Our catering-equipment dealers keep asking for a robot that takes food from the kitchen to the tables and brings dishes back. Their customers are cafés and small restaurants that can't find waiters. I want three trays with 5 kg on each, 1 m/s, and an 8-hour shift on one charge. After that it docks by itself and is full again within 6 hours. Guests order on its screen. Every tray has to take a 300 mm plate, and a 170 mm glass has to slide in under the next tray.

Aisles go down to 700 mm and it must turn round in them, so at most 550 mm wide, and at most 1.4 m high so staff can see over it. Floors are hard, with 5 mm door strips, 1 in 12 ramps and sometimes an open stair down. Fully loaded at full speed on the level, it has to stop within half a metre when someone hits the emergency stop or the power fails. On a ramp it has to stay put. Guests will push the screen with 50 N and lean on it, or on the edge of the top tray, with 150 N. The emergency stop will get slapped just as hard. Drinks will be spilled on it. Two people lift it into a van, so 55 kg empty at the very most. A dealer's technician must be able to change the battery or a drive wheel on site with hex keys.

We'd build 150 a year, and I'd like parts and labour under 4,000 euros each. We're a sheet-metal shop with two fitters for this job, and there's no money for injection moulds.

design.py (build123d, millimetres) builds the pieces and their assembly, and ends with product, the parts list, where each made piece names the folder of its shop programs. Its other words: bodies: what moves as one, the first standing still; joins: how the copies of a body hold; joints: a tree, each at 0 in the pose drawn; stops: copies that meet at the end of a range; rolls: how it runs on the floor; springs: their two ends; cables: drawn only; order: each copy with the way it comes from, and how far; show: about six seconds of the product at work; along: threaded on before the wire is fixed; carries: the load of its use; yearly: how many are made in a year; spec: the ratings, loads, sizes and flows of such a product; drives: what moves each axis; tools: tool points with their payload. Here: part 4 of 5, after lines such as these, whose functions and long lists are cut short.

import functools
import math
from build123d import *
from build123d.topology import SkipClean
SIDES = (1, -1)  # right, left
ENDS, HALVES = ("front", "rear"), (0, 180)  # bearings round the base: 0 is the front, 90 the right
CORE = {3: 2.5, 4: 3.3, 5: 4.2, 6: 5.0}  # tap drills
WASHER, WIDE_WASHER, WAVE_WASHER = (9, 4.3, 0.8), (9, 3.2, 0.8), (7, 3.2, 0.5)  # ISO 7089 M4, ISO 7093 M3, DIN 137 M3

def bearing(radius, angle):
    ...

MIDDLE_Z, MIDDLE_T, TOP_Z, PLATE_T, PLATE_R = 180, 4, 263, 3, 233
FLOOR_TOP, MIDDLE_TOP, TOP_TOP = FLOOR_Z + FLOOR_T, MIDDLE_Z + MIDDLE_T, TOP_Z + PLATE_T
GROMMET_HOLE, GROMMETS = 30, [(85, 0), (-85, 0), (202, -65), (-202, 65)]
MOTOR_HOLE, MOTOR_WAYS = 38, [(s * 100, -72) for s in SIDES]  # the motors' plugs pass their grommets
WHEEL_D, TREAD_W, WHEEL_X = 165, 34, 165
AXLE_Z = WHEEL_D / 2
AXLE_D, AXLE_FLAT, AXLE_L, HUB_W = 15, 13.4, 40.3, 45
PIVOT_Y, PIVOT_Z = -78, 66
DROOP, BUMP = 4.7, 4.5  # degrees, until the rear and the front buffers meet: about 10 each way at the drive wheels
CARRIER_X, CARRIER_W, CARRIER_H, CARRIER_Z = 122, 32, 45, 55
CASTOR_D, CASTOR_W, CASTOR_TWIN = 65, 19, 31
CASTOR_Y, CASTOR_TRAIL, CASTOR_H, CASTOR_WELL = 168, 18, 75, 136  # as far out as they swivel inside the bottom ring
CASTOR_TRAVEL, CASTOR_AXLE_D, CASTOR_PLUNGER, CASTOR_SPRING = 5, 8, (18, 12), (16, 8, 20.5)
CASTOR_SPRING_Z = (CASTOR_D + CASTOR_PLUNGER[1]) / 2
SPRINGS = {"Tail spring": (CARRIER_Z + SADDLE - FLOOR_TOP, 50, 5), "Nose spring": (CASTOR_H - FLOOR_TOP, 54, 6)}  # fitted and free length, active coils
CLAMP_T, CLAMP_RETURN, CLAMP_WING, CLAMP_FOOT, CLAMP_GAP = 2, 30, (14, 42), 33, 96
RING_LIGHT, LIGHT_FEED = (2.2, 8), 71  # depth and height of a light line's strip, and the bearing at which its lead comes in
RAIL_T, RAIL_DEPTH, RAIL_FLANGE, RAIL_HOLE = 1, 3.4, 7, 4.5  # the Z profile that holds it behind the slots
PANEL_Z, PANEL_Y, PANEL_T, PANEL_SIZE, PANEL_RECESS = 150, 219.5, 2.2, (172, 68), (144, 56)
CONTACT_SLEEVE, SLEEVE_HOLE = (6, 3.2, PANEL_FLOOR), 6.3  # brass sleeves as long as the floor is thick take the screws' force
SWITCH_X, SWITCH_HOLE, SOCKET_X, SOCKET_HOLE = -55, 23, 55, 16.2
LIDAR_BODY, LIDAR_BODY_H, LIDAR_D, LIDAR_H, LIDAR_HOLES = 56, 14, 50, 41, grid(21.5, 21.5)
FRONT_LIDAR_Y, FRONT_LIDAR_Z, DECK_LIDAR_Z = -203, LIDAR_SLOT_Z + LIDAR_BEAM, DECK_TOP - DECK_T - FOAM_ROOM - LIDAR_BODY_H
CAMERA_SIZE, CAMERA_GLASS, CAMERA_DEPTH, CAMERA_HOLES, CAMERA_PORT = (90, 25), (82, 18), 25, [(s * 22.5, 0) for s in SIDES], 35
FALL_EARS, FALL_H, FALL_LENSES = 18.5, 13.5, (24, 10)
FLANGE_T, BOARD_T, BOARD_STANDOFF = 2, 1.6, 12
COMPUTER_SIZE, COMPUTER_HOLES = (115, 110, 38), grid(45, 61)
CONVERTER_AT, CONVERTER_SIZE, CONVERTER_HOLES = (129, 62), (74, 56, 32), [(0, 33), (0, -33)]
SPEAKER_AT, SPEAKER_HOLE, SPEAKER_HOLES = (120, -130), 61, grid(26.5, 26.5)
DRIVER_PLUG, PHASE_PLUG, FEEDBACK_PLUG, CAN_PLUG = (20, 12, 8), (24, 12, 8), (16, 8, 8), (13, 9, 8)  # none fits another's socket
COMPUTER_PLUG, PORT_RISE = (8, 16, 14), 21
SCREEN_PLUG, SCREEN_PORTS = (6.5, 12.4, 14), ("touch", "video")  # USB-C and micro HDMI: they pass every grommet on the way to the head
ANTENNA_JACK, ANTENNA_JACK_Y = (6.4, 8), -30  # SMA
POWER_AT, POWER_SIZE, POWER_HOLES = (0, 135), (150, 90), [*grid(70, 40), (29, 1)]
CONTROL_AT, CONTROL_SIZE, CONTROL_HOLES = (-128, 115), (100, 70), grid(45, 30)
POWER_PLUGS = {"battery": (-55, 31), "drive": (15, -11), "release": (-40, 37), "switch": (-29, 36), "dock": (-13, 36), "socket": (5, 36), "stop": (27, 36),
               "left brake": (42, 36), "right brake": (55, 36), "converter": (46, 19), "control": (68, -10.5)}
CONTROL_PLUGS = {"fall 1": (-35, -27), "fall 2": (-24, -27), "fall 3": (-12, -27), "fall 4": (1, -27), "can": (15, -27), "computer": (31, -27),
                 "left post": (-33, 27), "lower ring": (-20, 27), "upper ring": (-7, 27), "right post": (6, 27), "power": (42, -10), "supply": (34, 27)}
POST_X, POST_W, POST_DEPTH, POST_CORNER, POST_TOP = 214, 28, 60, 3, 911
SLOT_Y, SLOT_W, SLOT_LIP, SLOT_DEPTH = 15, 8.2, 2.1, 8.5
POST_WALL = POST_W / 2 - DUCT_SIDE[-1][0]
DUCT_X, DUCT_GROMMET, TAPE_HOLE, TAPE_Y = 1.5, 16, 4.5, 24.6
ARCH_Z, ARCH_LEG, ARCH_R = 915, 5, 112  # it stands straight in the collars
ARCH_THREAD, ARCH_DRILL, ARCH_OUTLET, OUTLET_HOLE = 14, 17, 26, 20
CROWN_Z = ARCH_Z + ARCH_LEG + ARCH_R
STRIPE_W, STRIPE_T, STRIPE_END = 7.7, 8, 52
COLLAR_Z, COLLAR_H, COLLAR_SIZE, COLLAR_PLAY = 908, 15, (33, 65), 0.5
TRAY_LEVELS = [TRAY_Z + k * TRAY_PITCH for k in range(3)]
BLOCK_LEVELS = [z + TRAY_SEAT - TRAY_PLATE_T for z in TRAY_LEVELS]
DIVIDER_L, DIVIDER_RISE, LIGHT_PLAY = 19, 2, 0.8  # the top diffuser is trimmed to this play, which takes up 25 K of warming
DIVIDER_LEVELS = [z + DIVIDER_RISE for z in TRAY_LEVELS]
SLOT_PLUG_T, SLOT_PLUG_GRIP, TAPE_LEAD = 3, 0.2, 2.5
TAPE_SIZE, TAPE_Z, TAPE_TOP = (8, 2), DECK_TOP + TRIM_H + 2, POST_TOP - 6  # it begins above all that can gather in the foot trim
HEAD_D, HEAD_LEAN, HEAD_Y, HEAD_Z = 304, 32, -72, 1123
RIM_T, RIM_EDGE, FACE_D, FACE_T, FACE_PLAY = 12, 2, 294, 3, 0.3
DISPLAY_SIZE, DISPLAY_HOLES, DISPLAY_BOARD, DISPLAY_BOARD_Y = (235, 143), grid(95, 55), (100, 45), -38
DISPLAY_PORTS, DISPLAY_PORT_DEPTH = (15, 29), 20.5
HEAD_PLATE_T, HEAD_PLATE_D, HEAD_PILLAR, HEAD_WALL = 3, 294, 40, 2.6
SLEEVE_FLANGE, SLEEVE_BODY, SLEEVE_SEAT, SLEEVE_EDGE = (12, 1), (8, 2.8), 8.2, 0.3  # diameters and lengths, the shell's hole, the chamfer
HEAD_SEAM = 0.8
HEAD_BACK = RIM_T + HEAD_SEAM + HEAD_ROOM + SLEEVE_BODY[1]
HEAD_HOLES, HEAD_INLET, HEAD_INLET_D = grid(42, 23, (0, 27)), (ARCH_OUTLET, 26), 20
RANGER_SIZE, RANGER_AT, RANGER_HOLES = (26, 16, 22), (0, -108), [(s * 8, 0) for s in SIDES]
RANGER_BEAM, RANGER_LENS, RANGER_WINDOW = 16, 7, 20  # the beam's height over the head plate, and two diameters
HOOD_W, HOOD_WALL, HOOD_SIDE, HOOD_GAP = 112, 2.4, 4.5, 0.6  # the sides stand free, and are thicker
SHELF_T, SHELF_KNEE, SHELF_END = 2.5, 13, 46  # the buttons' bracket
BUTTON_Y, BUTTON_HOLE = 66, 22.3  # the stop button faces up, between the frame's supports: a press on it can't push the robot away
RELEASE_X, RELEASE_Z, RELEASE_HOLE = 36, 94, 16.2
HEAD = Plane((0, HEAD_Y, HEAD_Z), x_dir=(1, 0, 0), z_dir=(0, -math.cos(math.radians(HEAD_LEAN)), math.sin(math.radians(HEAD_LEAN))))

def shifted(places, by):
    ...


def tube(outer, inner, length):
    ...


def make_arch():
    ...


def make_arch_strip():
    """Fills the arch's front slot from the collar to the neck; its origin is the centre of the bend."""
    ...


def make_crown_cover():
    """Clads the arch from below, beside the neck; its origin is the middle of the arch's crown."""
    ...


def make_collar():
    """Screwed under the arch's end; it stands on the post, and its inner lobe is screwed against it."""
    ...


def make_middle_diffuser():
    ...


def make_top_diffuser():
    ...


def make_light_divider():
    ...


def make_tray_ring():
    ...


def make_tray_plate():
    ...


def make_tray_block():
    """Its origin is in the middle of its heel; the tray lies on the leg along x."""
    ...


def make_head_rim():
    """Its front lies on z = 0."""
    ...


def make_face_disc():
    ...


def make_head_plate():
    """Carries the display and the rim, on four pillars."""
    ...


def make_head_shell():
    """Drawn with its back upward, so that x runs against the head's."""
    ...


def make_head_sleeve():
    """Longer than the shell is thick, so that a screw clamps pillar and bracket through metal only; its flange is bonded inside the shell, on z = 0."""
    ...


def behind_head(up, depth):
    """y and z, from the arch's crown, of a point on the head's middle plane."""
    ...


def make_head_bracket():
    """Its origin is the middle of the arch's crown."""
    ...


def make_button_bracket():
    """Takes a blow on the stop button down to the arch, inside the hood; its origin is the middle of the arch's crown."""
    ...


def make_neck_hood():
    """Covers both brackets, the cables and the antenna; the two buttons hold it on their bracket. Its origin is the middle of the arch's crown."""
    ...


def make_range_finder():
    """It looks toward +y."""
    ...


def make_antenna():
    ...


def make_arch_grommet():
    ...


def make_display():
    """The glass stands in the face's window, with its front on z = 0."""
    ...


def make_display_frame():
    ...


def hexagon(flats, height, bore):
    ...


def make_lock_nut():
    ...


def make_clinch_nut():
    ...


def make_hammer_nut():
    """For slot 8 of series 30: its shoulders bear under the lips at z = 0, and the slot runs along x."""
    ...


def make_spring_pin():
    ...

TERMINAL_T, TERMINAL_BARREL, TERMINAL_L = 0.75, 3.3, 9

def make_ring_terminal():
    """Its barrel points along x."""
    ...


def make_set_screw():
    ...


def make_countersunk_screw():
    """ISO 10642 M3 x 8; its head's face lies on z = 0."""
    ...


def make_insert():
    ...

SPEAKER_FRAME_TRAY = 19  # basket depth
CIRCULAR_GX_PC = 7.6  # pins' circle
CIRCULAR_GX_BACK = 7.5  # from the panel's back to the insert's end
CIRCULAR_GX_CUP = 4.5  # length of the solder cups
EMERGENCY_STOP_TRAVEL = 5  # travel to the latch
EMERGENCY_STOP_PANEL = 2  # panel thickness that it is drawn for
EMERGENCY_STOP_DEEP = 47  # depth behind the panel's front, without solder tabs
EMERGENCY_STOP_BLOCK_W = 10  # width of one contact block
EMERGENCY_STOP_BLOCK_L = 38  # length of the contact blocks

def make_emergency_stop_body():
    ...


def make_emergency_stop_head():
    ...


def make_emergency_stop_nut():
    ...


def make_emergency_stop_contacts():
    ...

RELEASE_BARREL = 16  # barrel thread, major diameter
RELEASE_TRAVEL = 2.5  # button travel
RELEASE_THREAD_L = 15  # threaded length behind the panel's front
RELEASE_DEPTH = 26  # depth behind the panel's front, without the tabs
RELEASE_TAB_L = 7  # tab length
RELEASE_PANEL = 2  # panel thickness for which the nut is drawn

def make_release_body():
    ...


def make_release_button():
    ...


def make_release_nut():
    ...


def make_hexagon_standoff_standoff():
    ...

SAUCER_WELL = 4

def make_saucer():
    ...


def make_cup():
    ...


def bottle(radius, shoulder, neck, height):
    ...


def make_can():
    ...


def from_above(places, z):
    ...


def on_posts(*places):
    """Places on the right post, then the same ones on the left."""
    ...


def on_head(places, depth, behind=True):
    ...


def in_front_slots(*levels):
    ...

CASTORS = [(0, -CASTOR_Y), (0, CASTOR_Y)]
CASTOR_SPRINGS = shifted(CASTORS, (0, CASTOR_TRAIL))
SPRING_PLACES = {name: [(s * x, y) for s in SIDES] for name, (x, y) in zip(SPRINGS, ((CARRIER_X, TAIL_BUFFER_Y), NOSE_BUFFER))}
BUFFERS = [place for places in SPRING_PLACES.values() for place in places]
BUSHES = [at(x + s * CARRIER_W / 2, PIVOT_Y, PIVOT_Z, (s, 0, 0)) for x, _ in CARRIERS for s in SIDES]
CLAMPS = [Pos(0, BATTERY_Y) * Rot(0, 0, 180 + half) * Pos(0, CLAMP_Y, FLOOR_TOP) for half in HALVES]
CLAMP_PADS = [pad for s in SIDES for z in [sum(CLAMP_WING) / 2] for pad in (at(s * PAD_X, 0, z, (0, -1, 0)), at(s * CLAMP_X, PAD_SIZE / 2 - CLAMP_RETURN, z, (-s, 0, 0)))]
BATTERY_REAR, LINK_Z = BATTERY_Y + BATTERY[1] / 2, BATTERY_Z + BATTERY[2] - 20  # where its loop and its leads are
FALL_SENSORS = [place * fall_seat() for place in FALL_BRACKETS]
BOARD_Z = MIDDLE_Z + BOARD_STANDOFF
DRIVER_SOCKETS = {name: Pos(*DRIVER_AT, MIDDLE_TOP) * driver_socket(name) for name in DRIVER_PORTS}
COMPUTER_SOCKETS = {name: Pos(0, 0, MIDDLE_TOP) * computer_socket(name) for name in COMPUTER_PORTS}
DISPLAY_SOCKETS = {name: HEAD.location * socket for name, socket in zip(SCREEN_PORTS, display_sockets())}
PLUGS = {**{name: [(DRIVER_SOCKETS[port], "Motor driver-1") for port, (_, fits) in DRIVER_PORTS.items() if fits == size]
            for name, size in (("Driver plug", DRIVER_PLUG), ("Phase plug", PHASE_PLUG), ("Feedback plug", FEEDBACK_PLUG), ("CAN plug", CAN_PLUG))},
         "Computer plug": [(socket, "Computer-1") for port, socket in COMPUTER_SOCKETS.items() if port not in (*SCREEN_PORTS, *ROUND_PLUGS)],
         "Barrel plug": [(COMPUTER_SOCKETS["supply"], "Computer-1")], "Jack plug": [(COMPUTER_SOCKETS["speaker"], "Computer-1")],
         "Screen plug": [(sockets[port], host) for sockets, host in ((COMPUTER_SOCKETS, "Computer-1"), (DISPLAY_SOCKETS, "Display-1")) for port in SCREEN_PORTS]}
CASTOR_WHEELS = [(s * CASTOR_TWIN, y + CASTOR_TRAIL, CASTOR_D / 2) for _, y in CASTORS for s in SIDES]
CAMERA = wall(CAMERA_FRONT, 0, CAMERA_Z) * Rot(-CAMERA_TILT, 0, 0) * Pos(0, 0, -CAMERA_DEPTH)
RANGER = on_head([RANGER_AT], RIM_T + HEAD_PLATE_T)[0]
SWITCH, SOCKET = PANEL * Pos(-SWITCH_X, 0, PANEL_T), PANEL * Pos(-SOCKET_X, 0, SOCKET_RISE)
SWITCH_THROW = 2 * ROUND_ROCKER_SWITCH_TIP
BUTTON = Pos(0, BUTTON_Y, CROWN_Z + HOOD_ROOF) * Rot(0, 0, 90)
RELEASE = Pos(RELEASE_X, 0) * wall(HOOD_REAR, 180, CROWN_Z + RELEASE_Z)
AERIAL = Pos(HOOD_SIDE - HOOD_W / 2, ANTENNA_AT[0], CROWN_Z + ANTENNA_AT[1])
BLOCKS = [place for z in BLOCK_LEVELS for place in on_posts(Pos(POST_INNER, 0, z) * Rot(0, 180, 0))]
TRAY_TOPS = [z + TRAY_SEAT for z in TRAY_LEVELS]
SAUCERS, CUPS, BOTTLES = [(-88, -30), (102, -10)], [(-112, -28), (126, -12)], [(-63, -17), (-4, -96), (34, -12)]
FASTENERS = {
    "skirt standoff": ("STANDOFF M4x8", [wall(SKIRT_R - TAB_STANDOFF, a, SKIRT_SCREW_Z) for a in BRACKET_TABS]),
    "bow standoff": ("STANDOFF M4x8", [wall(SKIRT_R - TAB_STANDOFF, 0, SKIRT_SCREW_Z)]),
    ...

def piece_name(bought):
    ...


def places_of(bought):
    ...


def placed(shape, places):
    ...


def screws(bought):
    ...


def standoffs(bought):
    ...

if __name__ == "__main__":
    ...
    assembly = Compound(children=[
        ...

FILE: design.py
        *placed(make_middle_diffuser(), in_front_slots(*[z + DIVIDER_L for z in DIVIDER_LEVELS[:2]])),  # Middle diffuser
        *placed(make_top_diffuser(), in_front_slots(DIVIDER_LEVELS[2] + DIVIDER_L)),  # Top diffuser
        *placed(make_light_divider(), in_front_slots(*DIVIDER_LEVELS)),  # Light divider
        *placed(make_tray_block(), BLOCKS),  # Tray block
        *placed(make_tray_plate(), [Pos(0, 0, z) for z in BLOCK_LEVELS]),  # Tray plate
        *placed(make_tray_ring(), [Pos(0, 0, z) for z in TRAY_LEVELS]),  # Tray ring
        *placed(make_collar(), on_posts(Pos(POST_X, 0, COLLAR_Z))),  # Collar
        Pos(0, 0, ARCH_Z) * make_arch(),  # Arch-1
        *placed(make_arch_grommet(), [Pos(s * ARCH_OUTLET, 0, CROWN_Z + POST_W / 2 - POST_WALL) for s in SIDES]),  # Arch grommet
        *placed(make_arch_strip(), [Plane((s * (POST_X - ARCH_R), SLOT_DEPTH - POST_DEPTH / 2 - STRIPE_T * (s < 0), ARCH_Z + ARCH_LEG), (s, 0, 0), (0, -s, 0)).location for s in SIDES]),  # Arch strip
        *placed(make_crown_cover(), on_posts(Pos(0, 0, CROWN_Z))),  # Crown cover
        Pos(0, 0, CROWN_Z) * make_head_bracket(),  # Head bracket-1
        Pos(0, 0, CROWN_Z) * make_button_bracket(),  # Button bracket-1
        Pos(0, 0, CROWN_Z) * make_neck_hood(),  # Neck hood-1
        BUTTON * make_emergency_stop_body(),  # Stop button body-1
        BUTTON * make_emergency_stop_head(),  # Stop button head-1
        BUTTON * Pos(0, 0, EMERGENCY_STOP_PANEL - HOOD_WALL - SHELF_T) * make_emergency_stop_nut(),  # Stop button nut-1
        BUTTON * make_emergency_stop_contacts(),  # Stop button contacts-1
        RELEASE * make_release_body(),  # Brake release body-1
        RELEASE * make_release_button(),  # Brake release button-1
        RELEASE * Pos(0, 0, RELEASE_PANEL - HOOD_WALL - SHELF_T) * make_release_nut(),  # Brake release nut-1
        AERIAL * make_antenna(),  # Antenna-1
        HEAD.location * make_head_rim(),  # Head rim-1
        HEAD.location * Pos(0, 0, -FACE_T) * make_face_disc(),  # Face disc-1
        HEAD.location * make_display(),  # Display-1
        HEAD.location * make_display_frame(),  # Display frame-1
        HEAD.location * Pos(0, 0, -RIM_T - HEAD_PLATE_T) * make_head_plate(),  # Head plate-1
        RANGER * make_range_finder(),  # Range finder-1
        *placed(make_hexagon_standoff_standoff(), on_head(HEAD_HOLES, RIM_T + HEAD_PLATE_T)),  # Head pillar
        HEAD.location * Pos(0, 0, -RIM_T - HEAD_SEAM) * Rot(0, 180, 0) * make_head_shell(),  # Head shell-1
        *placed(make_head_sleeve(), on_head(HEAD_HOLES, HEAD_BACK - SLEEVE_BODY[1])),  # Head sleeve
        *screws("ISO7380 M3x5"),  # Button screw M3x5
        *screws("ISO7380 M3x6"),  # Button screw M3x6
        *screws("ISO7380 M3x8"),  # Button screw M3x8
        *screws("ISO7380 M3x12"),  # Button screw M3x12
        *screws("ISO7380 M4x6"),  # Button screw M4x6
        *screws("ISO7380 M4x8"),  # Button screw M4x8
        *screws("ISO7380 M4x10"),  # Button screw M4x10
        *screws("ISO7380 M4x16"),  # Button screw M4x16
        *screws("ISO7380 M5x8"),  # Button screw M5x8
        *screws("ISO7380 M5x10"),  # Button screw M5x10
        *screws("ISO7380 M5x12"),  # Button screw M5x12
        *screws("ISO7380 M5x14"),  # Button screw M5x14
        *screws("ISO7380 M5x16"),  # Button screw M5x16
        *screws("ISO7380 M6x16"),  # Button screw M6x16
        *screws("ISO7380 M6x25"),  # Button screw M6x25
        *screws("ISO4762 M5x16"),  # Cap screw M5x16
        *screws("ISO4762 M5x20"),  # Cap screw M5x20
        *screws("ISO4762 M6x20"),  # Cap screw M6x20
        *screws("TAPPING 2.9x9.5"),  # Tapping screw 2.9x9.5
        *placed(make_countersunk_screw(), places_of("ISO10642 M3x8")),  # Countersunk screw M3x8
        *placed(make_set_screw(), places_of("ISO4026 M5x6")),  # Set screw M5x6
        *placed(make_spring_pin(), places_of("spring pin")),  # Spring pin
        *placed(tube(*CONTACT_SLEEVE), places_of("brass sleeve")),  # Brass sleeve
        *placed(tube(*WIDE_WASHER), places_of("ISO7093 M3")),  # Wide washer M3
        *placed(make_ring_terminal(), places_of("ring terminal")),  # Ring terminal
        *placed(tube(*WAVE_WASHER), places_of("DIN137 M3")),  # Wave washer M3
        *placed(hexagon(5.5, 2.4, 3), places_of("ISO4032 M3")),  # Nut M3
        *placed(tube(*WASHER), places_of("ISO7089 M4")),  # Washer M4
        *placed(make_lock_nut(), places_of("ISO7040 M5")),  # Lock nut M5
        *placed(make_clinch_nut(), places_of("CLINCH M5")),  # Clinch nut M5
        *standoffs("STANDOFF M3x12"),  # Standoff M3x12
        *standoffs("STANDOFF M4x8"),  # Standoff M4x8
        *standoffs("STANDOFF M4x12"),  # Standoff M4x12
        *placed(make_insert(), places_of("INSERT M3x4")),  # Insert M3x4
        *placed(make_hammer_nut(), places_of("hammer nut")),  # Hammer nut
        *placed(make_saucer(), from_above(SAUCERS, TRAY_TOPS[2])),  # Saucer
        *placed(make_cup(), [place * Rot(0, 0, turn) for place, turn in zip(from_above(CUPS, TRAY_TOPS[2] + SAUCER_WELL), (180, 120))]),  # Cup
        Pos(*BOTTLES[0], TRAY_TOPS[1]) * bottle(29, 140, 160, 180),  # Water bottle-1
        Pos(*BOTTLES[1], TRAY_TOPS[1]) * bottle(25, 110, 136, 155),  # Soda bottle-1
        Pos(*BOTTLES[2], TRAY_TOPS[1]) * make_can(),  # Can-1
    ])


# ---------------------------------------------------------------- the product

BLUE, WHITE = "#12409e paint", "#f1f0ec paint"


def made(material, finish, **more):
    return {"material": material, "finish": finish, **more}


def unit(name, material, finish, grams, **more):
    return {"bought": name, "material": material, "finish": finish, "grams": grams, **more}


def thread(d, start, end, male=False, pitch=None):
    return {"male": male, "d": d, "pitch": pitch or round(d - CORE[d], 1), "from": list(start), "to": list(end)}


def tapped(d, places, z0, z1):
    return [thread(d, (x, y, z0), (x, y, z1)) for x, y in places]


MADE = {
    "Floor plate": made("mild steel S235", "black paint"),
    "Middle plate": made("mild steel S235", "zinc steel"),
    "Top plate": made("mild steel S235", "zinc steel"),
    "Lower spacer": made("aluminium 6061-T6", "aluminium"),
    "Upper spacer": made("aluminium 6061-T6", "aluminium"),
    "Front bridge": made("mild steel S235", "black paint"),
    "Rear bridge": made("mild steel S235", "black paint"),
    "Rocker shaft": made("stainless steel 303", "stainless steel"),
    "Pivot block": made("aluminium 6061-T6", "aluminium"),
    "Carrier": made("aluminium 6061-T6", "aluminium"),
    "Axle cap": made("mild steel S235", "zinc steel"),
    "Tail spring": made("spring steel", "blackened steel"),
    "Nose spring": made("spring steel", "blackened steel"),
    "Battery mat": made("foam", "black rubber"),
    "Battery clamp": made("steel DC01", "zinc steel"),
    "Battery pad": made("foam", "black rubber"),
    "Fall bracket": made("steel DC01", "zinc steel"),
    "Lidar hanger": made("mild steel S235", "black paint"),
    "Lidar cradle": made("steel DC01", "zinc steel"),
    "Lidar gasket": made("foam", "black rubber"),
    "Power board": made("FR4", "green"),
    "Control board": made("FR4", "green"),
    "Skirt bracket": made("structural steel S355", "zinc steel"),
    "Skirt bow": made("mild steel S235", "black paint"),
    "Front skirt": made("steel DC01", BLUE),
    "Rear skirt": made("steel DC01", BLUE),
    "Band": made("steel DC01", WHITE),
    "Lower rail": made("aluminium 6063-T6", "aluminium"),
    "Upper rail": made("aluminium 6063-T6", "aluminium"),
    "Camera holder": made("ABS", "black plastic"),
    "Rear panel": made("ABS", "black plastic"),
    "Dock contact": made("brass C260", "nickel"),
    "Deck": made("aluminium 5052-H32", WHITE),
    "Top ring": made("ABS", BLUE),
    "Bottom ring": made("ABS", BLUE),
    "Post": made("aluminium 6063-T6", BLUE),
    "Post angle": made("mild steel S235", "zinc steel"),
    "Post seal": made("foam", "black rubber"),
    "Slot plug": made("silicone", "black rubber"),
    "Right foot trim": made("ABS", BLUE),
    "Left foot trim": made("ABS", BLUE),
    "Low diffuser": made("PC", "#9aa6ff plastic"),
    "Middle diffuser": made("PC", "#9aa6ff plastic"),
    "Top diffuser": made("PC", "#9aa6ff plastic"),
    "Light divider": made("ABS", "#12409e plastic"),
    "Tray block": made("aluminium 6063-T6", "black anodised aluminium"),
    "Tray plate": made("aluminium 5052-H32", WHITE),
    "Tray ring": made("ABS", BLUE),
    "Collar": made("aluminium 6061-T6", WHITE),
    "Arch": made("aluminium 6063-T6", BLUE),
    "Arch strip": made("acrylic", "#f1f0ec plastic"),
    "Crown cover": made("ABS", "#f1f0ec plastic"),
    "Head bracket": made("mild steel S235", WHITE),
    "Button bracket": made("mild steel S235", WHITE),
    "Neck hood": made("ABS", "#f1f0ec plastic"),
    "Head rim": made("ABS", "#f1f0ec plastic"),
    "Face disc": made("acrylic", "#0a0a0a plastic"),
    "Head plate": made("aluminium 5052-H32", "aluminium"),
    "Head shell": made("ABS", "#f1f0ec plastic"),
    "Head sleeve": made("brass C360", "brass"),
}
HUB_MOTOR = "servo hub motor 6.5 inch, 24 V 280 W, 10 N m, with Hall sensors, 4096-line encoder and 5 N m power-off brake of 8 W"
CASTOR = "sprung twin-wheel swivel castor 65, polyurethane on ball bearings, 80 kg, with die spring 16 x 25 of 50 N/mm, preload 225 N, travel 5"
DEPTH_CAMERA = "stereo depth camera 90 x 25 x 25, USB 3, 5 V 3.5 W"
STOP_BUTTON = "emergency stop button 22 mm, 40 mm head, twist release, 2 NC"
MAIN_SWITCH = "round rocker switch, hole 23, on-off, 16 A 250 V"
CHARGE_SOCKET = "GX aviation connector, 16 mm panel socket, 3 pins, 125 V, 7 A"
LOUDSPEAKER = "full-range loudspeaker 66 x 66 x 33, 4 ohm, 5 W"
RELEASE_SWITCH = "panel push button 16 mm, momentary, flush, 3 A"
PACK = "lithium-ion battery pack 25.2 V 30 Ah, 7S6P of 21700 cells in a hard case, with protection board, thermistor and pull loop"
RUBBER_FOOT = "rubber foot 20 x 14, screw hole M4, 9 kg"
TOUCHSCREEN = "10.1 inch touchscreen module, micro HDMI and USB-C, 5 V 4 W"
RING_STRIP = "addressable LED strip under opal silicone 8 x 2.2, self-adhesive, RGB, 12 V 3 W"
BOUGHT = {
    "Hub motor stator": unit(HUB_MOTOR, "steel", "steel", 1850),
    "Hub motor rotor": unit(HUB_MOTOR, "aluminium", "dark grey paint", 1100),
    "Hub motor tyre": unit(HUB_MOTOR, "rubber", "black rubber", 350),
    "Castor plate": unit(CASTOR, "steel", "zinc steel", 220),
    "Castor fork": unit(CASTOR, "aluminium", "dark grey paint", 160),
    "Castor axle": unit(CASTOR, "steel", "zinc steel", 52),
    "Castor spring": unit(CASTOR, "spring steel", "blackened steel", 10),
    "Castor wheel": unit(CASTOR, "polyurethane", "#3f9a8c plastic", 80),
    "Bush": unit("flanged plain bush 12 x 14 x 15, flange 20, plastic", "filled pa6 with solid lubricant", "dark grey plastic", 1.12),
    "Buffer": unit(RUBBER_FOOT, "rubber", "black rubber", 4.19),
    "Buffer washer": unit(RUBBER_FOOT, "zinc steel", "zinc steel", 0.58),
    "Battery": unit(PACK, "cells in an ABS case", "black plastic", 3700),
    "Battery loop": unit(PACK, "fabric", "black fabric", 4),
    "Battery strap": unit("hook-and-loop strap 25 x 650", "fabric", "black fabric", 16, flexible=True),
    "Fall sensor": unit("infrared distance sensor 10 to 80 cm, 5 V 0.15 W", "ABS", "black plastic", 4),
    "Range finder": unit("single-point time-of-flight distance sensor 0.1 to 8 m, 100 Hz, USB, 5 V 0.4 W", "PC", "black plastic", 9, threads=tapped(3, RANGER_HOLES, 0, 7)),
    "Lidar": unit("360 degree lidar 56 x 56 x 41, USB, 5 V 2 W", "PC", "black plastic", 110, threads=tapped(3, LIDAR_HOLES, 0, 8)),
    "Camera": unit(DEPTH_CAMERA, "aluminium", "aluminium", 68, threads=tapped(3, CAMERA_HOLES, 0, 5)),
    "Camera glass": unit(DEPTH_CAMERA, "PC", "#15120a plastic", 4),
    "Grommet": unit("open rubber grommet, groove 30 x 4, bore 24", "rubber", "black rubber", 4.5, flexible=True),
    "Duct grommet": unit("open rubber grommet, groove 16 x 4, bore 13.5", "rubber", "black rubber", 1, flexible=True),
    "Arch grommet": unit("open rubber grommet, groove 20 x 2, bore 15.5", "rubber", "black rubber", 1.4, flexible=True),
    "Tape grommet": unit("open rubber grommet, groove 4.5 x 4, bore 2.6", "rubber", "black rubber", 0.15, flexible=True),
    "Motor grommet": unit("open rubber grommet, groove 38 x 4, bore 32", "rubber", "black rubber", 5.8, flexible=True),
    "Computer plug": unit("overmoulded USB-A cable plug 8 x 16", "PVC", "black plastic", 4),
    "Barrel plug": unit("overmoulded DC barrel plug 5.5 x 2.5, 5 A", "PVC", "black plastic", 4),
    "Jack plug": unit("overmoulded audio jack plug 3.5", "PVC", "black plastic", 2),
    "Screen plug": unit("overmoulded USB-C or micro HDMI cable plug 6.5 x 12.4", "PVC", "black plastic", 2),
    "Driver plug": unit("keyed pluggable terminal block, 2 poles at 10.16, 40 A", "pa6", "green plastic", 6),
    "Phase plug": unit("keyed pluggable terminal block, 3 poles at 7.62, 30 A", "pa6", "green plastic", 9),
    "Feedback plug": unit("keyed crimp plug, 2 x 6 poles at 2, 2 A", "pa6", "white plastic", 1.5),
    "CAN plug": unit("keyed crimp plug, 3 poles at 2.5, 2 A", "pa6", "white plastic", 0.8),
    "Antenna": unit("self-adhesive flexible Wi-Fi antenna 40 x 12, 2.4 and 5 GHz, with coaxial lead and SMA plug", "polyimide", "black plastic", 1),
    "Motor driver": unit("two-channel servo driver 15 to 60 V, 20 A a channel, CAN", "aluminium", "black paint", 520),
    "Computer": unit("fanless embedded computer with Wi-Fi and audio amplifier, 12 V 15 W", "aluminium", "dark grey paint", 650),
    "Converter": unit("DC-DC converter 24 V to 12 V 10 A", "aluminium", "aluminium", 260),
    "Loudspeaker frame": unit(LOUDSPEAKER, "zinc steel", "zinc steel", 88),
    "Loudspeaker magnet": unit(LOUDSPEAKER, "hard ferrite", "black ferrite", 47),
    "Loudspeaker cone": unit(LOUDSPEAKER, "paper", "black paper", 2.2, flexible=True),
    "Loudspeaker terminals": unit(LOUDSPEAKER, "tinned brass on fibre board", "tin", 0.5),
    "Head pillar": unit("hexagon standoff M4 x 40, female-female, 7 across flats, brass", "brass", "brass", 12.78, threads=[thread(4, (0, 0, 0), (0, 0, 10)), thread(4, (0, 0, HEAD_PILLAR), (0, 0, HEAD_PILLAR - 10))]),
    "Lower light": unit(RING_STRIP, "silicone", "#8a5cff plastic", 18),
    "Upper light": unit(RING_STRIP, "silicone", "#b45cff plastic", 18),
    "Light tape": unit("addressable LED tape under silicone 8 x 2, IP65, with potted lead, self-adhesive, RGB, 12 V 3 W", "silicone", "white plastic", 14),
    "Main switch body": unit(MAIN_SWITCH, "pa6", "black plastic", 6),
    "Main switch rocker": unit(MAIN_SWITCH, "pc", "black plastic", 2.5),
    "Charge socket shell": unit(CHARGE_SOCKET, "zinc alloy, nickel plated", "nickel", 9.6, threads=[thread(16, (0, 0, 0), (0, 0, 11.5), True, 1)]),
    "Charge socket insert": unit(CHARGE_SOCKET, "phenolic", "black plastic", 1.2),
    "Charge socket pins": unit(CHARGE_SOCKET, "brass, silver plated", "brass", 1.36),
    "Charge socket nut": unit(CHARGE_SOCKET, "brass, nickel plated", "nickel", 1.4, threads=[thread(16, (0, 0, 2), (0, 0, 4), False, 1)]),
    "Stop button body": unit(STOP_BUTTON, "pa6", "yellow plastic", 14, threads=[thread(22, (0, 0, -13), (0, 0, -0.5), True, 1.5)]),
    "Stop button head": unit(STOP_BUTTON, "pa6", "red plastic", 14),
    "Stop button nut": unit(STOP_BUTTON, "pa6", "grey plastic", 4, threads=[thread(22, (0, 0, -8), (0, 0, -2), False, 1.5)]),
    "Stop button contacts": unit(STOP_BUTTON, "pa6", "grey plastic", 28),
    "Brake release body": unit(RELEASE_SWITCH, "stainless steel 304", "stainless steel", 13.7, threads=[thread(RELEASE_BARREL, (0, 0, 0), (0, 0, -RELEASE_THREAD_L), True, 1)]),
    "Brake release button": unit(RELEASE_SWITCH, "stainless steel 304", "stainless steel", 2.3),
    "Brake release nut": unit(RELEASE_SWITCH, "brass, nickel plated", "nickel", 2.4, threads=[thread(RELEASE_BARREL, (0, 0, -2), (0, 0, -5), False, 1)]),
    "Display": unit(TOUCHSCREEN, "aluminium and PC", "#1a9cf5 plastic", 400, threads=tapped(3, DISPLAY_HOLES, -RIM_T, 5.5 - RIM_T)),
    "Display frame": unit(TOUCHSCREEN, "PC", "#161616 plastic", 20),
    **{piece_name(name): {"bought": name, **({"finish": "zinc steel"} if "7380" in name else {})} for name, _ in FASTENERS.values()},
    "Hammer nut": unit("hammer nut with spring for profile 30, slot 8, M5, steel", "mild steel", "zinc steel", 3.6, threads=[thread(5, (0, 0, 1.6), (0, 0, -4.2))]),
    "Spring pin": unit("slotted spring pin ISO 8752 2 x 10", "spring steel", "blackened steel", 0.15, flexible=True),
    "Brass sleeve": unit("spacer sleeve 6 x 3.2 x 3, brass", "brass", "brass", 0.52),
    "Wide washer M3": unit("large or penny washer ISO7093 M3, 9 x 0.8", "steel", "zinc steel", 0.35),
    "Ring terminal": unit("crimp ring terminal M3, 1.5 mm2", "tinned copper", "tin", 0.45),
    "Saucer": unit("saucer 160", "porcelain", "white plastic", 200, prop=True),
    "Cup": unit("coffee cup 250 ml", "porcelain", "white plastic", 220, prop=True),
    "Water bottle": unit("bottle of water 330 ml", "PET", "clear", 360, prop=True),
    "Soda bottle": unit("bottle of soda 200 ml", "PET", "#14501e plastic", 300, prop=True),
    "Can": unit("drink can 250 ml", "aluminium", "#2a55b8 paint", 265, prop=True),
}


def copies(name, *numbers):
    return [f"{name}-{n}" for n in numbers]


def count(name, n):
    return copies(name, *range(1, n + 1))


def used(use):
    """The copies of one use of a fastener."""
    bought, places = FASTENERS[use]
    earlier = list(FASTENERS.values())[:list(FASTENERS).index(use)]
    first = 1 + sum(len(p) for name, p in earlier if name == bought)
    return copies(piece_name(bought), *range(first, first + len(places)))


ABOVE, BELOW, FRONT, REAR, RIGHT, LEFT = (0, 0, 1), (0, 0, -1), (0, -1, 0), (0, 1, 0), (1, 0, 0), (-1, 0, 0)
FACING, BEHIND = tuple(HEAD.z_dir), tuple(-HEAD.z_dir)


def put(names, way=None, travel=60):
    return {"put": [names] if isinstance(names, str) else names, **({"from": list(way), "travel": travel} if way else {})}


def outward(place):
    return tuple(round(v, 5) for v in Plane(place).z_dir)


def drive_in(use, turn=Pos()):
    """Steps that put in the fasteners of one use, each along its own axis."""
    ways = {}
    for name, place in zip(used(use), FASTENERS[use][1]):
        ways.setdefault(outward(place * turn), []).append(name)
    return [put(names, way, 26) for way, names in ways.items()]


def clinch_in(use):
    """A standoff is pressed in from the sheet's far face."""
    return drive_in(use, Rot(180, 0, 0))


def hammer_in(use):
    """A hammer nut drops into its slot and turns a quarter."""
    return [{**put(name, outward(place), 12), "turn": {"at": list(place.position), "axis": outward(place), "angle": 90}} for name, place in zip(used(use), FASTENERS[use][1])]


def group(name, steps, way, travel):
    return [{"group": name, "steps": steps}, put(f"@{name}", way, travel)]


def by_path(names, *moves):
    """The straight moves that take it out again."""
    return {**put(names), "path": [list(move) for move in moves]}


def parts(name, *words, n=1):
    """The parts of one bought unit."""
    return [f"{name} {word}-{n}" for word in words]


def plugs_in(unit):
    """Each plug of a unit, and its socket."""
    return [(f"{name}-{n}", socket) for name, sockets in PLUGS.items() for n, (socket, host) in enumerate(sockets, 1) if host == unit]


def plug_in(unit, travel):
    return [put(name, outward(socket), travel) for name, socket in plugs_in(unit)]


def block_pins(n):
    """The two pins of a tray block."""
    level, left = divmod(n - 1, 2)
    return used(f"block pin {level}")[2 * left:2 * left + 2]


DRIVES = [(1, "right", 1), (2, "left", -1)]  # number of its copies, name, side
CASTOR_ENDS = list(enumerate(ENDS, 1))
CASTOR_ROLLS = [f"{end} castor {side} wheel" for _, end in CASTOR_ENDS for _, side, _ in DRIVES]


def castor_steps(n, end):
    return [put([*parts("Castor", "plate", "fork", "axle", "spring", n=n), *copies("Castor wheel", 2 * n - 1, 2 * n)], BELOW), *drive_in(f"{end} castor")]


def buffer_steps(host, first, way):
    return [*[put([f"Buffer-{n}", f"Buffer washer-{n}"], way, 20) for n in range(first, first + len(BUFFERS))], *drive_in(f"{host} buffer")]


def clamp_pads(n):
    return copies("Battery pad", *range(len(CLAMP_PADS) * (n - 1) + 1, len(CLAMP_PADS) * n + 1))


def clamp_steps(n, clamp):
    return group(f"battery clamp {n}", [put(f"Battery clamp-{n}"), *[put(name, outward(clamp * pad), 10) for name, pad in zip(clamp_pads(n), CLAMP_PADS)]], ABOVE, 60)


def carrier_steps(n, name, way):
    return group(f"{name} carrier", [put(f"Carrier-{n}"), put(f"Bush-{2 * n - 1}", RIGHT, 20), put(f"Bush-{2 * n}", LEFT, 20)], way, 45)


def motor_steps(n, name):
    return [put(parts("Hub motor", "stator", "rotor", "tyre", n=n), BELOW, 140), put(f"Axle cap-{n}", BELOW, 50), *drive_in(f"{name} cap")]


def block_steps(n, way):
    return group(f"tray block {n}", [put(f"Tray block-{n}"), put(block_pins(n), way, 15)], way, 30)


def tray_steps(k):
    return [*hammer_in(f"block nut {k}"), *block_steps(2 * k + 1, LEFT), *block_steps(2 * k + 2, RIGHT), *drive_in(f"block {k}"),
            {"group": f"tray {k + 1}", "steps": [put(f"Tray plate-{k + 1}"), put(f"Tray ring-{k + 1}", ABOVE, 20)]}, by_path(f"@tray {k + 1}", (0, 0, 6), (0, -460, 0)), *drive_in(f"tray {k}")]


def light_steps(level, n):
    """A light line's strip goes on its rail, and the rail into the shell."""
    outside, inside = (FRONT, REAR) if n == 1 else (REAR, FRONT)
    return group(f"{level.lower()} light {n}", [put(f"{level} rail-{n}"), put(f"{level} light-{n}", outside, 260)], inside, 260)


# What is changed in service goes in late, and so comes out with the frame standing
ORDER = [
    put("Floor plate-1"),
    *[step for n, (name, place) in enumerate(zip(used("skirt standoff"), FASTENERS["skirt standoff"][1]), 1)
      for step in group(f"skirt bracket {n}", [put(f"Skirt bracket-{n}"), put(name, outward(place * Rot(180, 0, 0)), 10)], ABOVE, 60)],

    *group("skirt bow", [put("Skirt bow-1"), *clinch_in("bow standoff")], ABOVE, 60), *drive_in("bracket washer"), *drive_in("bracket"),
    *group("rear bridge", [put("Rear bridge-1"), *drive_in("castor nut")], ABOVE, 60), *drive_in("bridge"),
    put("Battery mat-1", ABOVE), *[step for n, clamp in enumerate(CLAMPS, 1) for step in clamp_steps(n, clamp)], *drive_in("clamp"),
    *buffer_steps("floor", 1, ABOVE), put(count("Tail spring", 2) + count("Nose spring", 2), ABOVE),
    *group("rocker", [put("Rocker shaft-1"), put("Pivot block-1", RIGHT), put("Pivot block-2", LEFT), *carrier_steps(1, "right", RIGHT), *carrier_steps(2, "left", LEFT),
                      put("Front bridge-1", BELOW, 40), *drive_in("nose"), *buffer_steps("rocker", len(BUFFERS) + 1, BELOW)], ABOVE, 80),
    *drive_in("pivot"), *drive_in("shaft"),  # the pivot blocks' screws draw the springs down
    *[step for end in CASTOR_ENDS for step in castor_steps(*end)],
    *[step for n, name, _ in DRIVES for step in motor_steps(n, name)],
    put(count("Lower spacer", 4), ABOVE, 120), *drive_in("floor"),
    *[{"group": f"fall sensor {n}", "steps": [put(f"Fall bracket-{n}"), put(f"Fall sensor-{n}", outward(sensor), 10), *drive_in(f"fall sensor {n}")]} for n, sensor in enumerate(FALL_SENSORS, 1)],
    *group("mast", [put("Middle plate-1"), *clinch_in("board standoff"), *clinch_in("seam standoff"),
                    put(count("Grommet", 4) + count("Duct grommet", 2) + count("Tape grommet", 2) + count("Motor grommet", 2), ABOVE, 15),
                    put(parts("Loudspeaker", "frame", "magnet", "cone", "terminals"), BELOW), *drive_in("speaker"),
                    put(count("Upper spacer", 4), ABOVE), *drive_in("upper spacer"), put(count("Post", 2), ABOVE), *drive_in("post"), *hammer_in("angle nut"),
                    put("Post angle-1", LEFT, 30), put("Post angle-2", RIGHT, 30), *drive_in("angle"),
                    *[put(f"@fall sensor {n}", BELOW, 30) for n in range(1, len(FALL_SENSORS) + 1)], *drive_in("fall bracket"),
                    *group("front lidar", [put("Lidar hanger-1"), put("Lidar-1", BELOW), *drive_in("front lidar")], BELOW, 30), *drive_in("hanger")], ABOVE, 100), *drive_in("middle"),
    put(["Motor driver-1", "Computer-1", "Converter-1", "Power board-1", "Control board-1"], ABOVE, 100), *drive_in("unit"), *drive_in("board"),
    *plug_in("Motor driver-1", 40), *plug_in("Computer-1", 10),
    put(count("Slot plug", 2), ABOVE, 740), put(count("Light tape", 2), ABOVE, 740),
    *[put(copies(name, n, n + 1), ABOVE, 740) for name, n in (("Low diffuser", 1), ("Light divider", 1), ("Middle diffuser", 1), ("Light divider", 3),
                                                              ("Middle diffuser", 3), ("Light divider", 5), ("Top diffuser", 1))],
    *group("top plate", [put("Top plate-1"), *clinch_in("band standoff"), *clinch_in("deck standoff")], ABOVE, 700), *drive_in("top"), *drive_in("top angle"), *drive_in("top angle nut"),
    *group("deck lidar", [put("Lidar cradle-1"), put("Lidar-2", ABOVE), *drive_in("deck lidar")], ABOVE, 40), *drive_in("cradle"),
    *group("deck", [put("Deck-1"), put("Lidar gasket-1", BELOW, 10)], ABOVE, 660), put("Top ring-1", ABOVE, 680), *drive_in("top ring"),
    put(count("Post seal", 2), ABOVE, 660), put(used("trim nut"), ABOVE, 660), put(["Right foot trim-1", "Left foot trim-1"], ABOVE, 660), *drive_in("trim"),
    *[step for k in range(len(TRAY_LEVELS)) for step in tray_steps(k)],
    *[{"group": f"collar {n}", "steps": [put(f"Collar-{n}"), put(f"Duct grommet-{n + 2}", ABOVE, 20)]} for n in (1, 2)],
    *group("arch", [put("Arch-1"), put(count("Arch grommet", 2), ABOVE, 15), put(count("Arch strip", 2), FRONT, 20), put(count("Crown cover", 2), BELOW, 40),
                    put("@collar 1", BELOW, 30), put("@collar 2", BELOW, 30), *drive_in("arch"), *hammer_in("crown nut"),
                    put("Head bracket-1", FRONT, 30), *drive_in("neck")], ABOVE, 40), *drive_in("collar"),
    {"group": "screen", "steps": [put("Head plate-1"), put(count("Head pillar", 4), BEHIND), *drive_in("pillar"), put("Range finder-1", BEHIND), *drive_in("range finder"),
                                  put(["Display-1", "Display frame-1"], FACING, 30), *drive_in("display"), *plug_in("Display-1", 10)]},
    {"group": "head shell", "steps": [put("Head shell-1"), put(count("Head sleeve", 4), FACING)]},
    *group("head", [put("Head rim-1"), put("Face disc-1", FACING, 20), put("@screen", BEHIND, 30), *drive_in("rim"), put("@head shell", BEHIND)], FACING, 60), *drive_in("head"),
    *group("hood", [put("Neck hood-1"), put("Antenna-1", RIGHT, 10), put("Button bracket-1", FRONT, 130),
                    put(parts("Brake release", "body", "button"), REAR, 40), put("Brake release nut-1", FRONT, 110),
                    put(parts("Stop button", "body", "head"), ABOVE, 30), by_path("Stop button nut-1", (0, 0, -12), (0, -110, 0)),
                    by_path("Stop button contacts-1", (0, 0, -5), (0, -110, 0))], REAR, 80), *drive_in("button bracket"),
    put("Bottom ring-1", BELOW, 70), *drive_in("bottom ring"),
    by_path(["Battery-1", "Battery loop-1"], (0, 0, CLAMP_WING[1]), (0, 360, 0)), {**put("Battery strap-1"), "in_place": "threaded"},  # over its clamp and the rear bridge
    {"group": "camera", "steps": [put("Camera holder-1"), *drive_in("holder insert"), put(["Camera-1", "Camera glass-1"], outward(CAMERA), 40), *drive_in("camera")]},
    {"group": "rear panel", "steps": [put("Rear panel-1"), *drive_in("panel insert"), *drive_in("contact sleeve"), put(count("Dock contact", 2), REAR, 30),
                                      *[step for use in ("contact", "contact washer", "contact terminal", "contact spring", "contact nut") for step in drive_in(use)],
                                      put(parts("Charge socket", "shell", "insert", "pins"), FRONT, 30), put("Charge socket nut-1", REAR, 30), put(parts("Main switch", "body", "rocker"), REAR, 50)]},
    *group("front skirt", [put("Front skirt-1"), *light_steps("Lower", 1), put("@camera", REAR, 40), *drive_in("holder")], FRONT, 260),
    *group("rear skirt", [put("Rear skirt-1"), *light_steps("Lower", 2), put("@rear panel", FRONT, 40), *drive_in("panel")], REAR, 260), *drive_in("skirt"),
    *group("front band", [put("Band-1"), *light_steps("Upper", 1)], FRONT, 260),
    *group("rear band", [put("Band-2"), *light_steps("Upper", 2)], REAR, 260), *drive_in("band"),
    put(count("Saucer", 2) + ["Water bottle-1", "Soda bottle-1", "Can-1"], ABOVE, 15), put(count("Cup", 2), ABOVE, 20),
]

JOINS = [
    *[[f"Bush-{k + 1}", f"Carrier-{k // 2 + 1}", "press"] for k in range(len(BUSHES))],
    *[[pin, f"Tray block-{n}", "press"] for n in range(1, len(BLOCKS) + 1) for pin in block_pins(n)],
    *[[name, "Skirt bow-1", "press"] for name in used("bow standoff")],
    *[[name, "Rear bridge-1", "press"] for name in used("castor nut")],
    *[[name, f"Skirt bracket-{n}", "press"] for n, name in enumerate(used("skirt standoff"), 1)],
    *[[name, "Middle plate-1", "press"] for name in used("board standoff") + used("seam standoff")],
    *[[name, "Top plate-1", "press"] for name in used("band standoff") + used("deck standoff")],
    *[[name, host, "press"] for host in ("Motor driver-1", "Computer-1", "Display-1") for name, _ in plugs_in(host)],
    *[[insert, "Camera holder-1", "press"] for insert in used("holder insert")],
    *[[insert, "Rear panel-1", "press"] for insert in used("panel insert")],
    *[[f"Lower rail-{n}", f"{end.title()} skirt-1", "glue"] for n, end in enumerate(ENDS, 1)],
    *[[f"Upper rail-{n}", f"Band-{n}", "glue"] for n in (1, 2)],
    *[[f"{level} light-{n}", f"{level} rail-{n}", "glue"] for level in ("Lower", "Upper") for n in (1, 2)],
    *[[f"Light tape-{n}", f"Post-{n}", "glue"] for n in (1, 2)],
    *[[f"Slot plug-{n}", f"Post-{n}", "glue"] for n in (1, 2)],  # silicone sealant, round the lead too
    *[[name, "Arch-1", "glue"] for name in count("Arch strip", 2) + count("Crown cover", 2)],
    *[[f"Tray ring-{n}", f"Tray plate-{n}", "glue"] for n in (1, 2, 3)],  # an elastic bead, which also keeps spills out
    # Sealant, which also fills the gap round each foot trim, makes deck and top ring one tight basin; it slides up the posts for service
    *[[name, "Deck-1", "glue"] for name in ("Top ring-1", "Right foot trim-1", "Left foot trim-1", *count("Post seal", 2))],
    ["Face disc-1", "Head rim-1", "glue"],
    *[[sleeve, "Head shell-1", "glue"] for sleeve in count("Head sleeve", 4)],
    ["Antenna-1", "Neck hood-1", "glue"],
    ["Battery loop-1", "Battery-1", "glue"],  # as sold
    ["Battery strap-1", "Battery-1", "tie"],
    ["Battery strap-1", "Floor plate-1", "tie"],
    ["Battery mat-1", "Floor plate-1", "glue"],
    *[[pad, f"Battery clamp-{n}", "glue"] for n in (1, 2) for pad in clamp_pads(n)],
    ["Lidar gasket-1", "Deck-1", "glue"],
    ["Main switch body-1", "Rear panel-1", "snap"],
    ["Charge socket insert-1", "Charge socket shell-1", "crimp"],  # as sold
    *[[saucer, "Tray plate-3", "rests"] for saucer in count("Saucer", 2)],
    *[[f"Cup-{n}", f"Saucer-{n}", "rests"] for n in (1, 2)],
    *[[drink, "Tray plate-2", "rests"] for drink in ("Water bottle-1", "Soda bottle-1", "Can-1")],
]

BODIES = {"frame": ["Floor plate-1"], "stop button": ["Stop button head-1"], "main switch": ["Main switch rocker-1"], "brake release": ["Brake release button-1"],
          "rocker": [*count("Carrier", 2), *count("Bush", len(BUSHES)), *count("Axle cap", 2), *count("Hub motor stator", 2), "Front bridge-1", "Castor plate-1",
                     *[name for piece in ("Buffer", "Buffer washer") for name in count(piece, 2 * len(BUFFERS))[len(BUFFERS):]],
                     *[name for use in ("right cap", "left cap", "nose", "rocker buffer", "front castor") for name in used(use)]]}
JOINTS = [{"name": "rocker", "type": "hinge", "on": "frame", "moves": "rocker", "at": [0, PIVOT_Y, PIVOT_Z], "axis": RIGHT, "range": [-DROOP, BUMP], "holds_by": "load"}]
STOPS = [{"joint": "rocker", "at": -DROOP, "between": ["Buffer-5", "Buffer-1"]}, {"joint": "rocker", "at": BUMP, "between": ["Buffer-7", "Buffer-3"]}]
COILS = [{"copy": f"{name}-{n}", "from": ["frame", [x, y, FLOOR_TOP]], "to": ["rocker", [x, y, FLOOR_TOP + SPRINGS[name][0]]]}
         for name, places in SPRING_PLACES.items() for n, (x, y) in enumerate(places, 1)]
for n, name, side in DRIVES:
    wheel = f"{name} wheel"
    BODIES[wheel] = [f"Hub motor rotor-{n}", f"Hub motor tyre-{n}"]
    JOINTS += [{"name": wheel, "type": "hinge", "on": "rocker", "moves": wheel, "at": [side * WHEEL_X, 0, AXLE_Z], "axis": RIGHT}]
for (n, end), (x, y), spring, base in zip(CASTOR_ENDS, CASTORS, CASTOR_SPRINGS, ("rocker", "frame")):
    fork, axle = f"{end} castor", f"{end} castor axle"
    BODIES |= {fork: [f"Castor fork-{n}", f"Castor spring-{n}"], axle: [f"Castor axle-{n}"]}
    JOINTS += [{"name": f"{end} swivel", "type": "hinge", "on": base, "moves": fork, "at": [x, y, CASTOR_H], "axis": ABOVE},
               {"name": axle, "type": "slide", "on": fork, "moves": axle, "at": [*spring, CASTOR_D / 2], "axis": ABOVE, "range": [0, CASTOR_TRAVEL]}]
    COILS += [{"copy": f"Castor spring-{n}", "from": [axle, [*spring, CASTOR_SPRING_Z]], "to": [fork, [*spring, CASTOR_SPRING_Z + CASTOR_SPRING[2]]]}]
    for k in (2 * n - 2, 2 * n - 1):
        BODIES[CASTOR_ROLLS[k]] = [f"Castor wheel-{k + 1}"]
        JOINTS += [{"name": CASTOR_ROLLS[k], "type": "hinge", "on": axle, "moves": CASTOR_ROLLS[k], "at": CASTOR_WHEELS[k], "axis": [1, 0, 0]}]
JOINTS += [{"name": "stop button", "type": "slide", "on": "frame", "moves": "stop button", "at": list(BUTTON.position), "axis": BELOW, "range": [0, EMERGENCY_STOP_TRAVEL],
            "holds_by": parts("Stop button", "head", "body")},
           {"name": "brake release", "type": "slide", "on": "frame", "moves": "brake release", "at": list(RELEASE.position), "axis": FRONT, "range": [0, RELEASE_TRAVEL],
            "holds_by": parts("Brake release", "button", "body")},
           {"name": "main switch", "type": "hinge", "on": "frame", "moves": "main switch", "at": list(SWITCH.position), "axis": [1, 0, 0], "range": [-SWITCH_THROW, 0],
            "holds_by": parts("Main switch", "rocker", "body")}]


def lead(d, finish, *corners, starts_on=("frame", 0)):
    """A cable along straight runs between corners, bent at 3.4 diameters or at a corner's own radius (its fourth number)."""
    points = [Vector(*c[:3]) for c in corners]
    ways = [(b - a).normalized() for a, b in zip(points, points[1:])]
    stations = [(points[0], ways[0])]
    for corner, point, a, b in zip(corners[1:], points[1:], ways, ways[1:]):
        radius, half = corner[3] if len(corner) > 3 else 3.4 * d, math.radians(a.get_angle(b)) / 2
        reach, inward = radius * math.tan(half), (b - a).normalized()
        stations += [(point - a * reach, a), (point + inward * (radius / math.cos(half) - radius), (a + b).normalized()), (point + b * reach, b)]
    stations.append((points[-1], ways[-1]))
    body, moving = starts_on
    return {"d": d, "finish": finish, "through": [[body if k < moving else "frame", [round(v, 2) for v in p], [round(v, 4) for v in way]] for k, (p, way) in enumerate(stations)]}


def power(plug, z=BOARD_Z + BOARD_T):
    return (*shifted([POWER_PLUGS[plug]], POWER_AT)[0], z)


def control(plug, z=BOARD_Z + BOARD_T):
    return (*shifted([CONTROL_PLUGS[plug]], CONTROL_AT)[0], z)


def driver(plug, z=None, across=0):
    x, y, seat = DRIVER_SOCKETS[plug].position
    return x + across, y, z or seat + DRIVER_PLUG[2]


def computer(plug, out=0):
    return tuple((COMPUTER_SOCKETS[plug] * Pos(0, 0, COMPUTER_PLUG[2] + out)).position)


def twin(d, *corners):
    """A red and a black core side by side."""
    cores = []
    for colour, side in zip((RED, BLACK), SIDES):
        shift = Vector(1, 1, 1) * (0.37 * d * side)
        points = [Vector(corner) + shift for corner in corners]
        for end, before in ((0, 1), (-1, -2)):
            way = (points[end] - points[before]).normalized()
            points[end] -= way * shift.dot(way)
        cores.append(lead(d, colour, *map(tuple, points)))
    return cores


def rise(board, plug, z):
    """From a board's plug straight up to the height of a run."""
    return board(plug), board(plug, z)


def drop(grommet, dx, dy, top, bottom):
    x, y = shifted([GROMMETS[grommet]], (dx, dy))[0]
    return (x, y, top), (x, y, bottom)


def to_hood(side, grommet, dx, offset, dy, top, low):
    """Down through a grommet, up a post's duct, round the arch and to its outlet; offset and dy are the lead's place in the duct."""
    x, z = side * (POST_X + DUCT_X + offset), CROWN_Z + DUCT_X + offset
    return *drop(grommet, dx + side * offset, dy, top, low), (x, dy, low), (x, dy, z, ARCH_R + DUCT_X + offset), (side * (ARCH_OUTLET + offset), dy, z)


def motor_lead(d, side, dx, dy, dz, top, *end):
    """Out of the axle, in a bend that follows the rocker, and up through the middle plate."""
    (x, y), loop, z = shifted([MOTOR_WAYS[side < 0]], (side * dx, dy))[0], side * (LOOP_X + dx), AXLE_Z + dz
    return lead(d, BLACK, (side * AXLE_END, dy, z), (loop, dy, z), (loop, y, z), (x, y, 140), (x, y, top), *end, starts_on=("rocker", 2))


def stop_lead(pin, block, end):
    """To the right or the left terminal of the front or the rear contact block."""
    x, y, foot = power("stop")
    x, top, low, z = x + 2.5 * (pin - 1.5), 241 + 2.2 * pin, 155 + 2.2 * pin, BUTTON.position.Z + 8 - EMERGENCY_STOP_DEEP
    way = to_hood(-1, 3, -5, -1.2 * end, 1.2 * block, top, low)
    turn, terminal = end * (EMERGENCY_STOP_BLOCK_L / 2 + 10 + 2 * block), (end * (EMERGENCY_STOP_BLOCK_L / 2 - 6), BUTTON_Y + block * EMERGENCY_STOP_BLOCK_W / 2, z)
    return lead(2, YELLOW, (x, y, foot), (x, y, top), *way, (*way[-1][:2], z - 30), (turn, 36, z), (turn, *terminal[1:]), terminal)


def hood_lead(d, finish, start, dy, low, *end):
    """Beside the stop button's cores."""
    way = to_hood(-1, 3, -5, 0, dy, start[-1][2], low)
    return lead(d, finish, *start, *way, (*way[-1][:2], CROWN_Z + 45), *end)


def in_head(across, up, depth):
    return tuple(HEAD.from_local_coords((across, up, -depth)))


def head_lead(d, plug, offset, dy, low, *end):
    """From the computer up the right post, to where it turns into the head's inlet."""
    y0, z0 = behind_head(HEAD_INLET[1] + dy, 0)
    knee = (ARCH_OUTLET + offset, dy, CROWN_Z + z0 + (y0 - dy) * math.tan(math.radians(HEAD_LEAN)))
    return lead(d, GREY, computer(plug), computer(plug, 5 * d), *to_hood(1, 2, -5, offset, dy, PORT_Z + offset - 2 * dy, low), knee, *end)


def screen_lead(plug, offset, low):
    end = (DISPLAY_SOCKETS[plug] * Pos(0, 0, SCREEN_PLUG[2])).position
    return head_lead(4, plug, offset, 0, low, in_head(ARCH_OUTLET + offset, HEAD_INLET[1], HEAD_BACK - 8), in_head(end.X, HEAD_INLET[1], DISPLAY_PORT_DEPTH), tuple(end))


def ranger_lead(dy, low):
    behind, back = (tuple((RANGER * Pos(0, -RANGER_SIZE[1] / 2 - out, RANGER_BEAM)).position) for out in (30, 0))
    return head_lead(3, "range finder", 0, dy, low, in_head(ARCH_OUTLET, HEAD_INLET[1] + dy, RIM_T + HEAD_PLATE_T + RANGER_BEAM), behind, back)


def fall_lead(n, grommet, dx, dy, top, low):
    back, behind = (tuple((FALL_SENSORS[n - 1] * Pos(0, 0, FALL_H + out)).position) for out in (0, 10))
    return lead(2.5, GREY, *rise(control, f"fall {n}", top), *drop(grommet, dx, dy, top, low), (*behind[:2], low), behind, back)


def ring_lead(plug, side, top, corners, radius, z):
    """One of the two leads that share a plug: through the rail to the front (1) or the rear (-1) half of a light line."""
    x, y, foot = control(plug)
    return lead(3.2, GREY, (x + 1.7 * side, y, foot), (x + 1.7 * side, y, top), *corners, to_feed(side, radius + RAIL_T - RAIL_DEPTH, z))


def to_feed(side, radius, z):
    return *bearing(radius, -LIGHT_FEED if side > 0 else 180 + LIGHT_FEED), z


def socket_lead(colour, pin):
    """Plus, the plug's bridge and 0 V."""
    x, y, foot = power("socket")
    cup = SOCKET * Rot(0, 0, 150 + 120 * pin) * Pos(CIRCULAR_GX_PC / 2, 0, -CIRCULAR_GX_BACK - CIRCULAR_GX_CUP)
    x, top, (across, _, z) = x + 3.96 * (pin - 1), 220 + 2.4 * pin, cup.position
    return lead(2.2, colour, (x, y, foot), (x, y, top), (across, 197, top), (across, 197, z), tuple(cup.position))


def dock_lead(colour, side, terminal):
    x, y, foot = power("dock")
    x, barrel, turn = x + 2.5 * side, *((terminal * Pos(TERMINAL_L + out, 0, TERMINAL_BARREL / 2)).position for out in (0, 12 - 2 * side))
    return lead(2.2, colour, (x, y, foot), (x, y, 216), (turn.X, 198, 216), (turn.X, 198, turn.Z), tuple(turn), tuple(barrel))


def tape_lead(side, *start):
    x = side * POST_X
    return lead(TAPE_LEAD, GREY, *start, (x, -TAPE_Y, start[-1][2]), (x, -TAPE_Y, TAPE_Z - 5), (x, SLOT_DEPTH - POST_DEPTH / 2 - TAPE_SIZE[1], TAPE_Z))


RED, BLACK, GREY, YELLOW = "red rubber", "black rubber", "grey rubber", "yellow rubber"
PORT_Z = MIDDLE_TOP + PORT_RISE
CONVERTER_X = CONVERTER_AT[0] - CONVERTER_SIZE[0] / 2  # the end at which its leads leave
AXLE_END, LOOP_X = CARRIER_X + CARRIER_W / 2 + 4 - AXLE_L, 81
LIDAR_LEAD_Z = FRONT_LIDAR_Z - LIDAR_BODY_H / 2
JACK = (-COMPUTER_SIZE[0] / 2 - ANTENNA_JACK[1], ANTENNA_JACK_Y, PORT_Z)

# Rails; grey and black cables hold several cores, with their return
#   25.2 V (29.4 V full), 20 A: battery > J1 and fuse F1, 25 A, of the power board > relays K1 and K2 in series > J2 > motor driver, set to 15 A a phase > both hub motors.
#     Q5 and R9 charge the driver's capacitors before the relays close; with Q5 and the relays off, the driver is dead.
#     The control board reads both blocks of the stop button and the voltage behind each relay, and doesn't start on a stuck block or a welded contact.
#     Each motor has three leads: its phases, 3 x 1.5 mm2; its Hall, encoder and thermistor lines, 12 cores; and its brake.
#   25.2 V, 5 A: fuse F2 > main switch > converter, and > the stop button's two NC blocks > one relay's coil each.
#     The second block feeds Q5, and Q3 > both brakes, 0.66 A to lift and half of it to hold; the first block enables both switches through Q7.
#     Either block, a broken wire, the main switch or a charging plug (it bridges the third pin to 0 V) makes the driver dead and lets the brakes fall in:
#     their 121 N stop the laden robot from full speed in 0.26 m, or in 0.44 m down a slope of 1 in 12, and hold it there. The computer runs on.
#     While the brake release is held, it feeds the brakes from F2, so that staff can push the robot.
#   29.4 V: dock contacts, 8 A, or charging socket, 5 A > two diodes each, which block the pack's current > fuse F3, 10 A > battery. The control board reads the dock and the plug.
#     R29 drains the dock diodes' leakage, so that the bare contacts are dead off the dock.
#   12 V, 10 A: converter > computer, 15 W and 12 W more for its USB, and > control board > post tapes and both light lines, 18 W.
#   5 V by USB from the computer: both lidars, the depth camera, the range finder and the screen; its amplifier drives the loudspeaker, and its radio the antenna in the hood.
#   5 V, 1 A and 3.3 V on the control board: four fall sensors on analogue inputs, the microcontroller, CAN to the driver, serial line to the computer.
# Running takes 70 W: 50 for the converter, 4 for the brakes, 2 for the relays and 14 for the drives. Nine tenths of the pack's 756 Wh last 9.7 hours
# Leads to the shells and the head have 200 mm to spare, and all are tied to the spacers; they are drawn taut, and bare at the boards' plugs
CABLES = [
    *[lead(3.6, colour, (x, BATTERY_REAR, LINK_Z), (x, 120, LINK_Z), (x - 25, 200, LINK_Z), (x - 25, 200, 228), (x, power("battery")[1], 228), (x, *power("battery")[1:]))
      for colour, x in ((RED, power("battery")[0] + 3.6), (BLACK, power("battery")[0] - 3.6))],
    *[lead(3.6, colour, (x, *power("drive")[1:]), (x, power("drive")[1], 242), driver("supply", 242, across), driver("supply", across=across))
      for colour, across in ((RED, -3.6), (BLACK, 3.6)) for x in [power("drive")[0] + across]],
    *[cable for _, name, side in DRIVES for cable in (
        motor_lead(6, side, 0, 0, -2, 242, driver(f"{name} phases", 242), driver(f"{name} phases")),
        motor_lead(4, side, -5.5, -1.2, 3, 249, driver(f"{name} feedback", 249), driver(f"{name} feedback")),
        motor_lead(2.5, side, 5, 2.3, 2, 232, *rise(power, f"{name} brake", 232)[::-1]))],
    *[lead(2.2, RED, (x, *power("switch")[1:]), (x, power("switch")[1], 216), (x, 199, 216), (x, 199, z), (SWITCH_X + 3.1, 199, z))
      for s in SIDES for x, z in [(power("switch")[0] + 2.75 * s, PANEL_Z - 3.5 * s)]],
    *[socket_lead(colour, pin) for pin, colour in enumerate((RED, YELLOW, BLACK))],
    *map(dock_lead, (RED, BLACK), (-1, 1), FASTENERS["contact terminal"][1]),
    *twin(2.2, *rise(power, "converter", 226), (80, 78, 226), (80, 78, PORT_Z - 7), (CONVERTER_X, 78, PORT_Z - 7)),
    *twin(2.2, (CONVERTER_X, *computer("supply")[1:]), computer("supply")),
    *twin(2.2, (CONVERTER_X, 58, PORT_Z), (80, 58, PORT_Z), (80, 58, 250), control("supply", 250), control("supply")),
    *[lead(1.6, colour, (*computer("speaker")[:2], PORT_Z + s), (x, computer("speaker")[1], PORT_Z + s), (x, SPEAKER_AT[1] + SPEAKER_HOLE / 2 - 0.8, MIDDLE_Z + SPEAKER_FRAME_TRAY + 1.25))
      for colour, s in ((RED, 1), (BLACK, -1)) for x in [SPEAKER_AT[0] + 3 * s]],
    lead(4, GREY, *rise(power, "control", 254), control("power", 254), control("power")),
    *[stop_lead(pin, *terminal) for pin, terminal in enumerate(((-1, -1), (1, -1), (-1, 1), (1, 1)))],
    hood_lead(3, GREY, rise(power, "release", 238), 4.4, 152, (RELEASE_X, 35, CROWN_Z + RELEASE_Z), tuple((RELEASE * Pos(0, 0, -RELEASE_DEPTH - RELEASE_TAB_L)).position)),
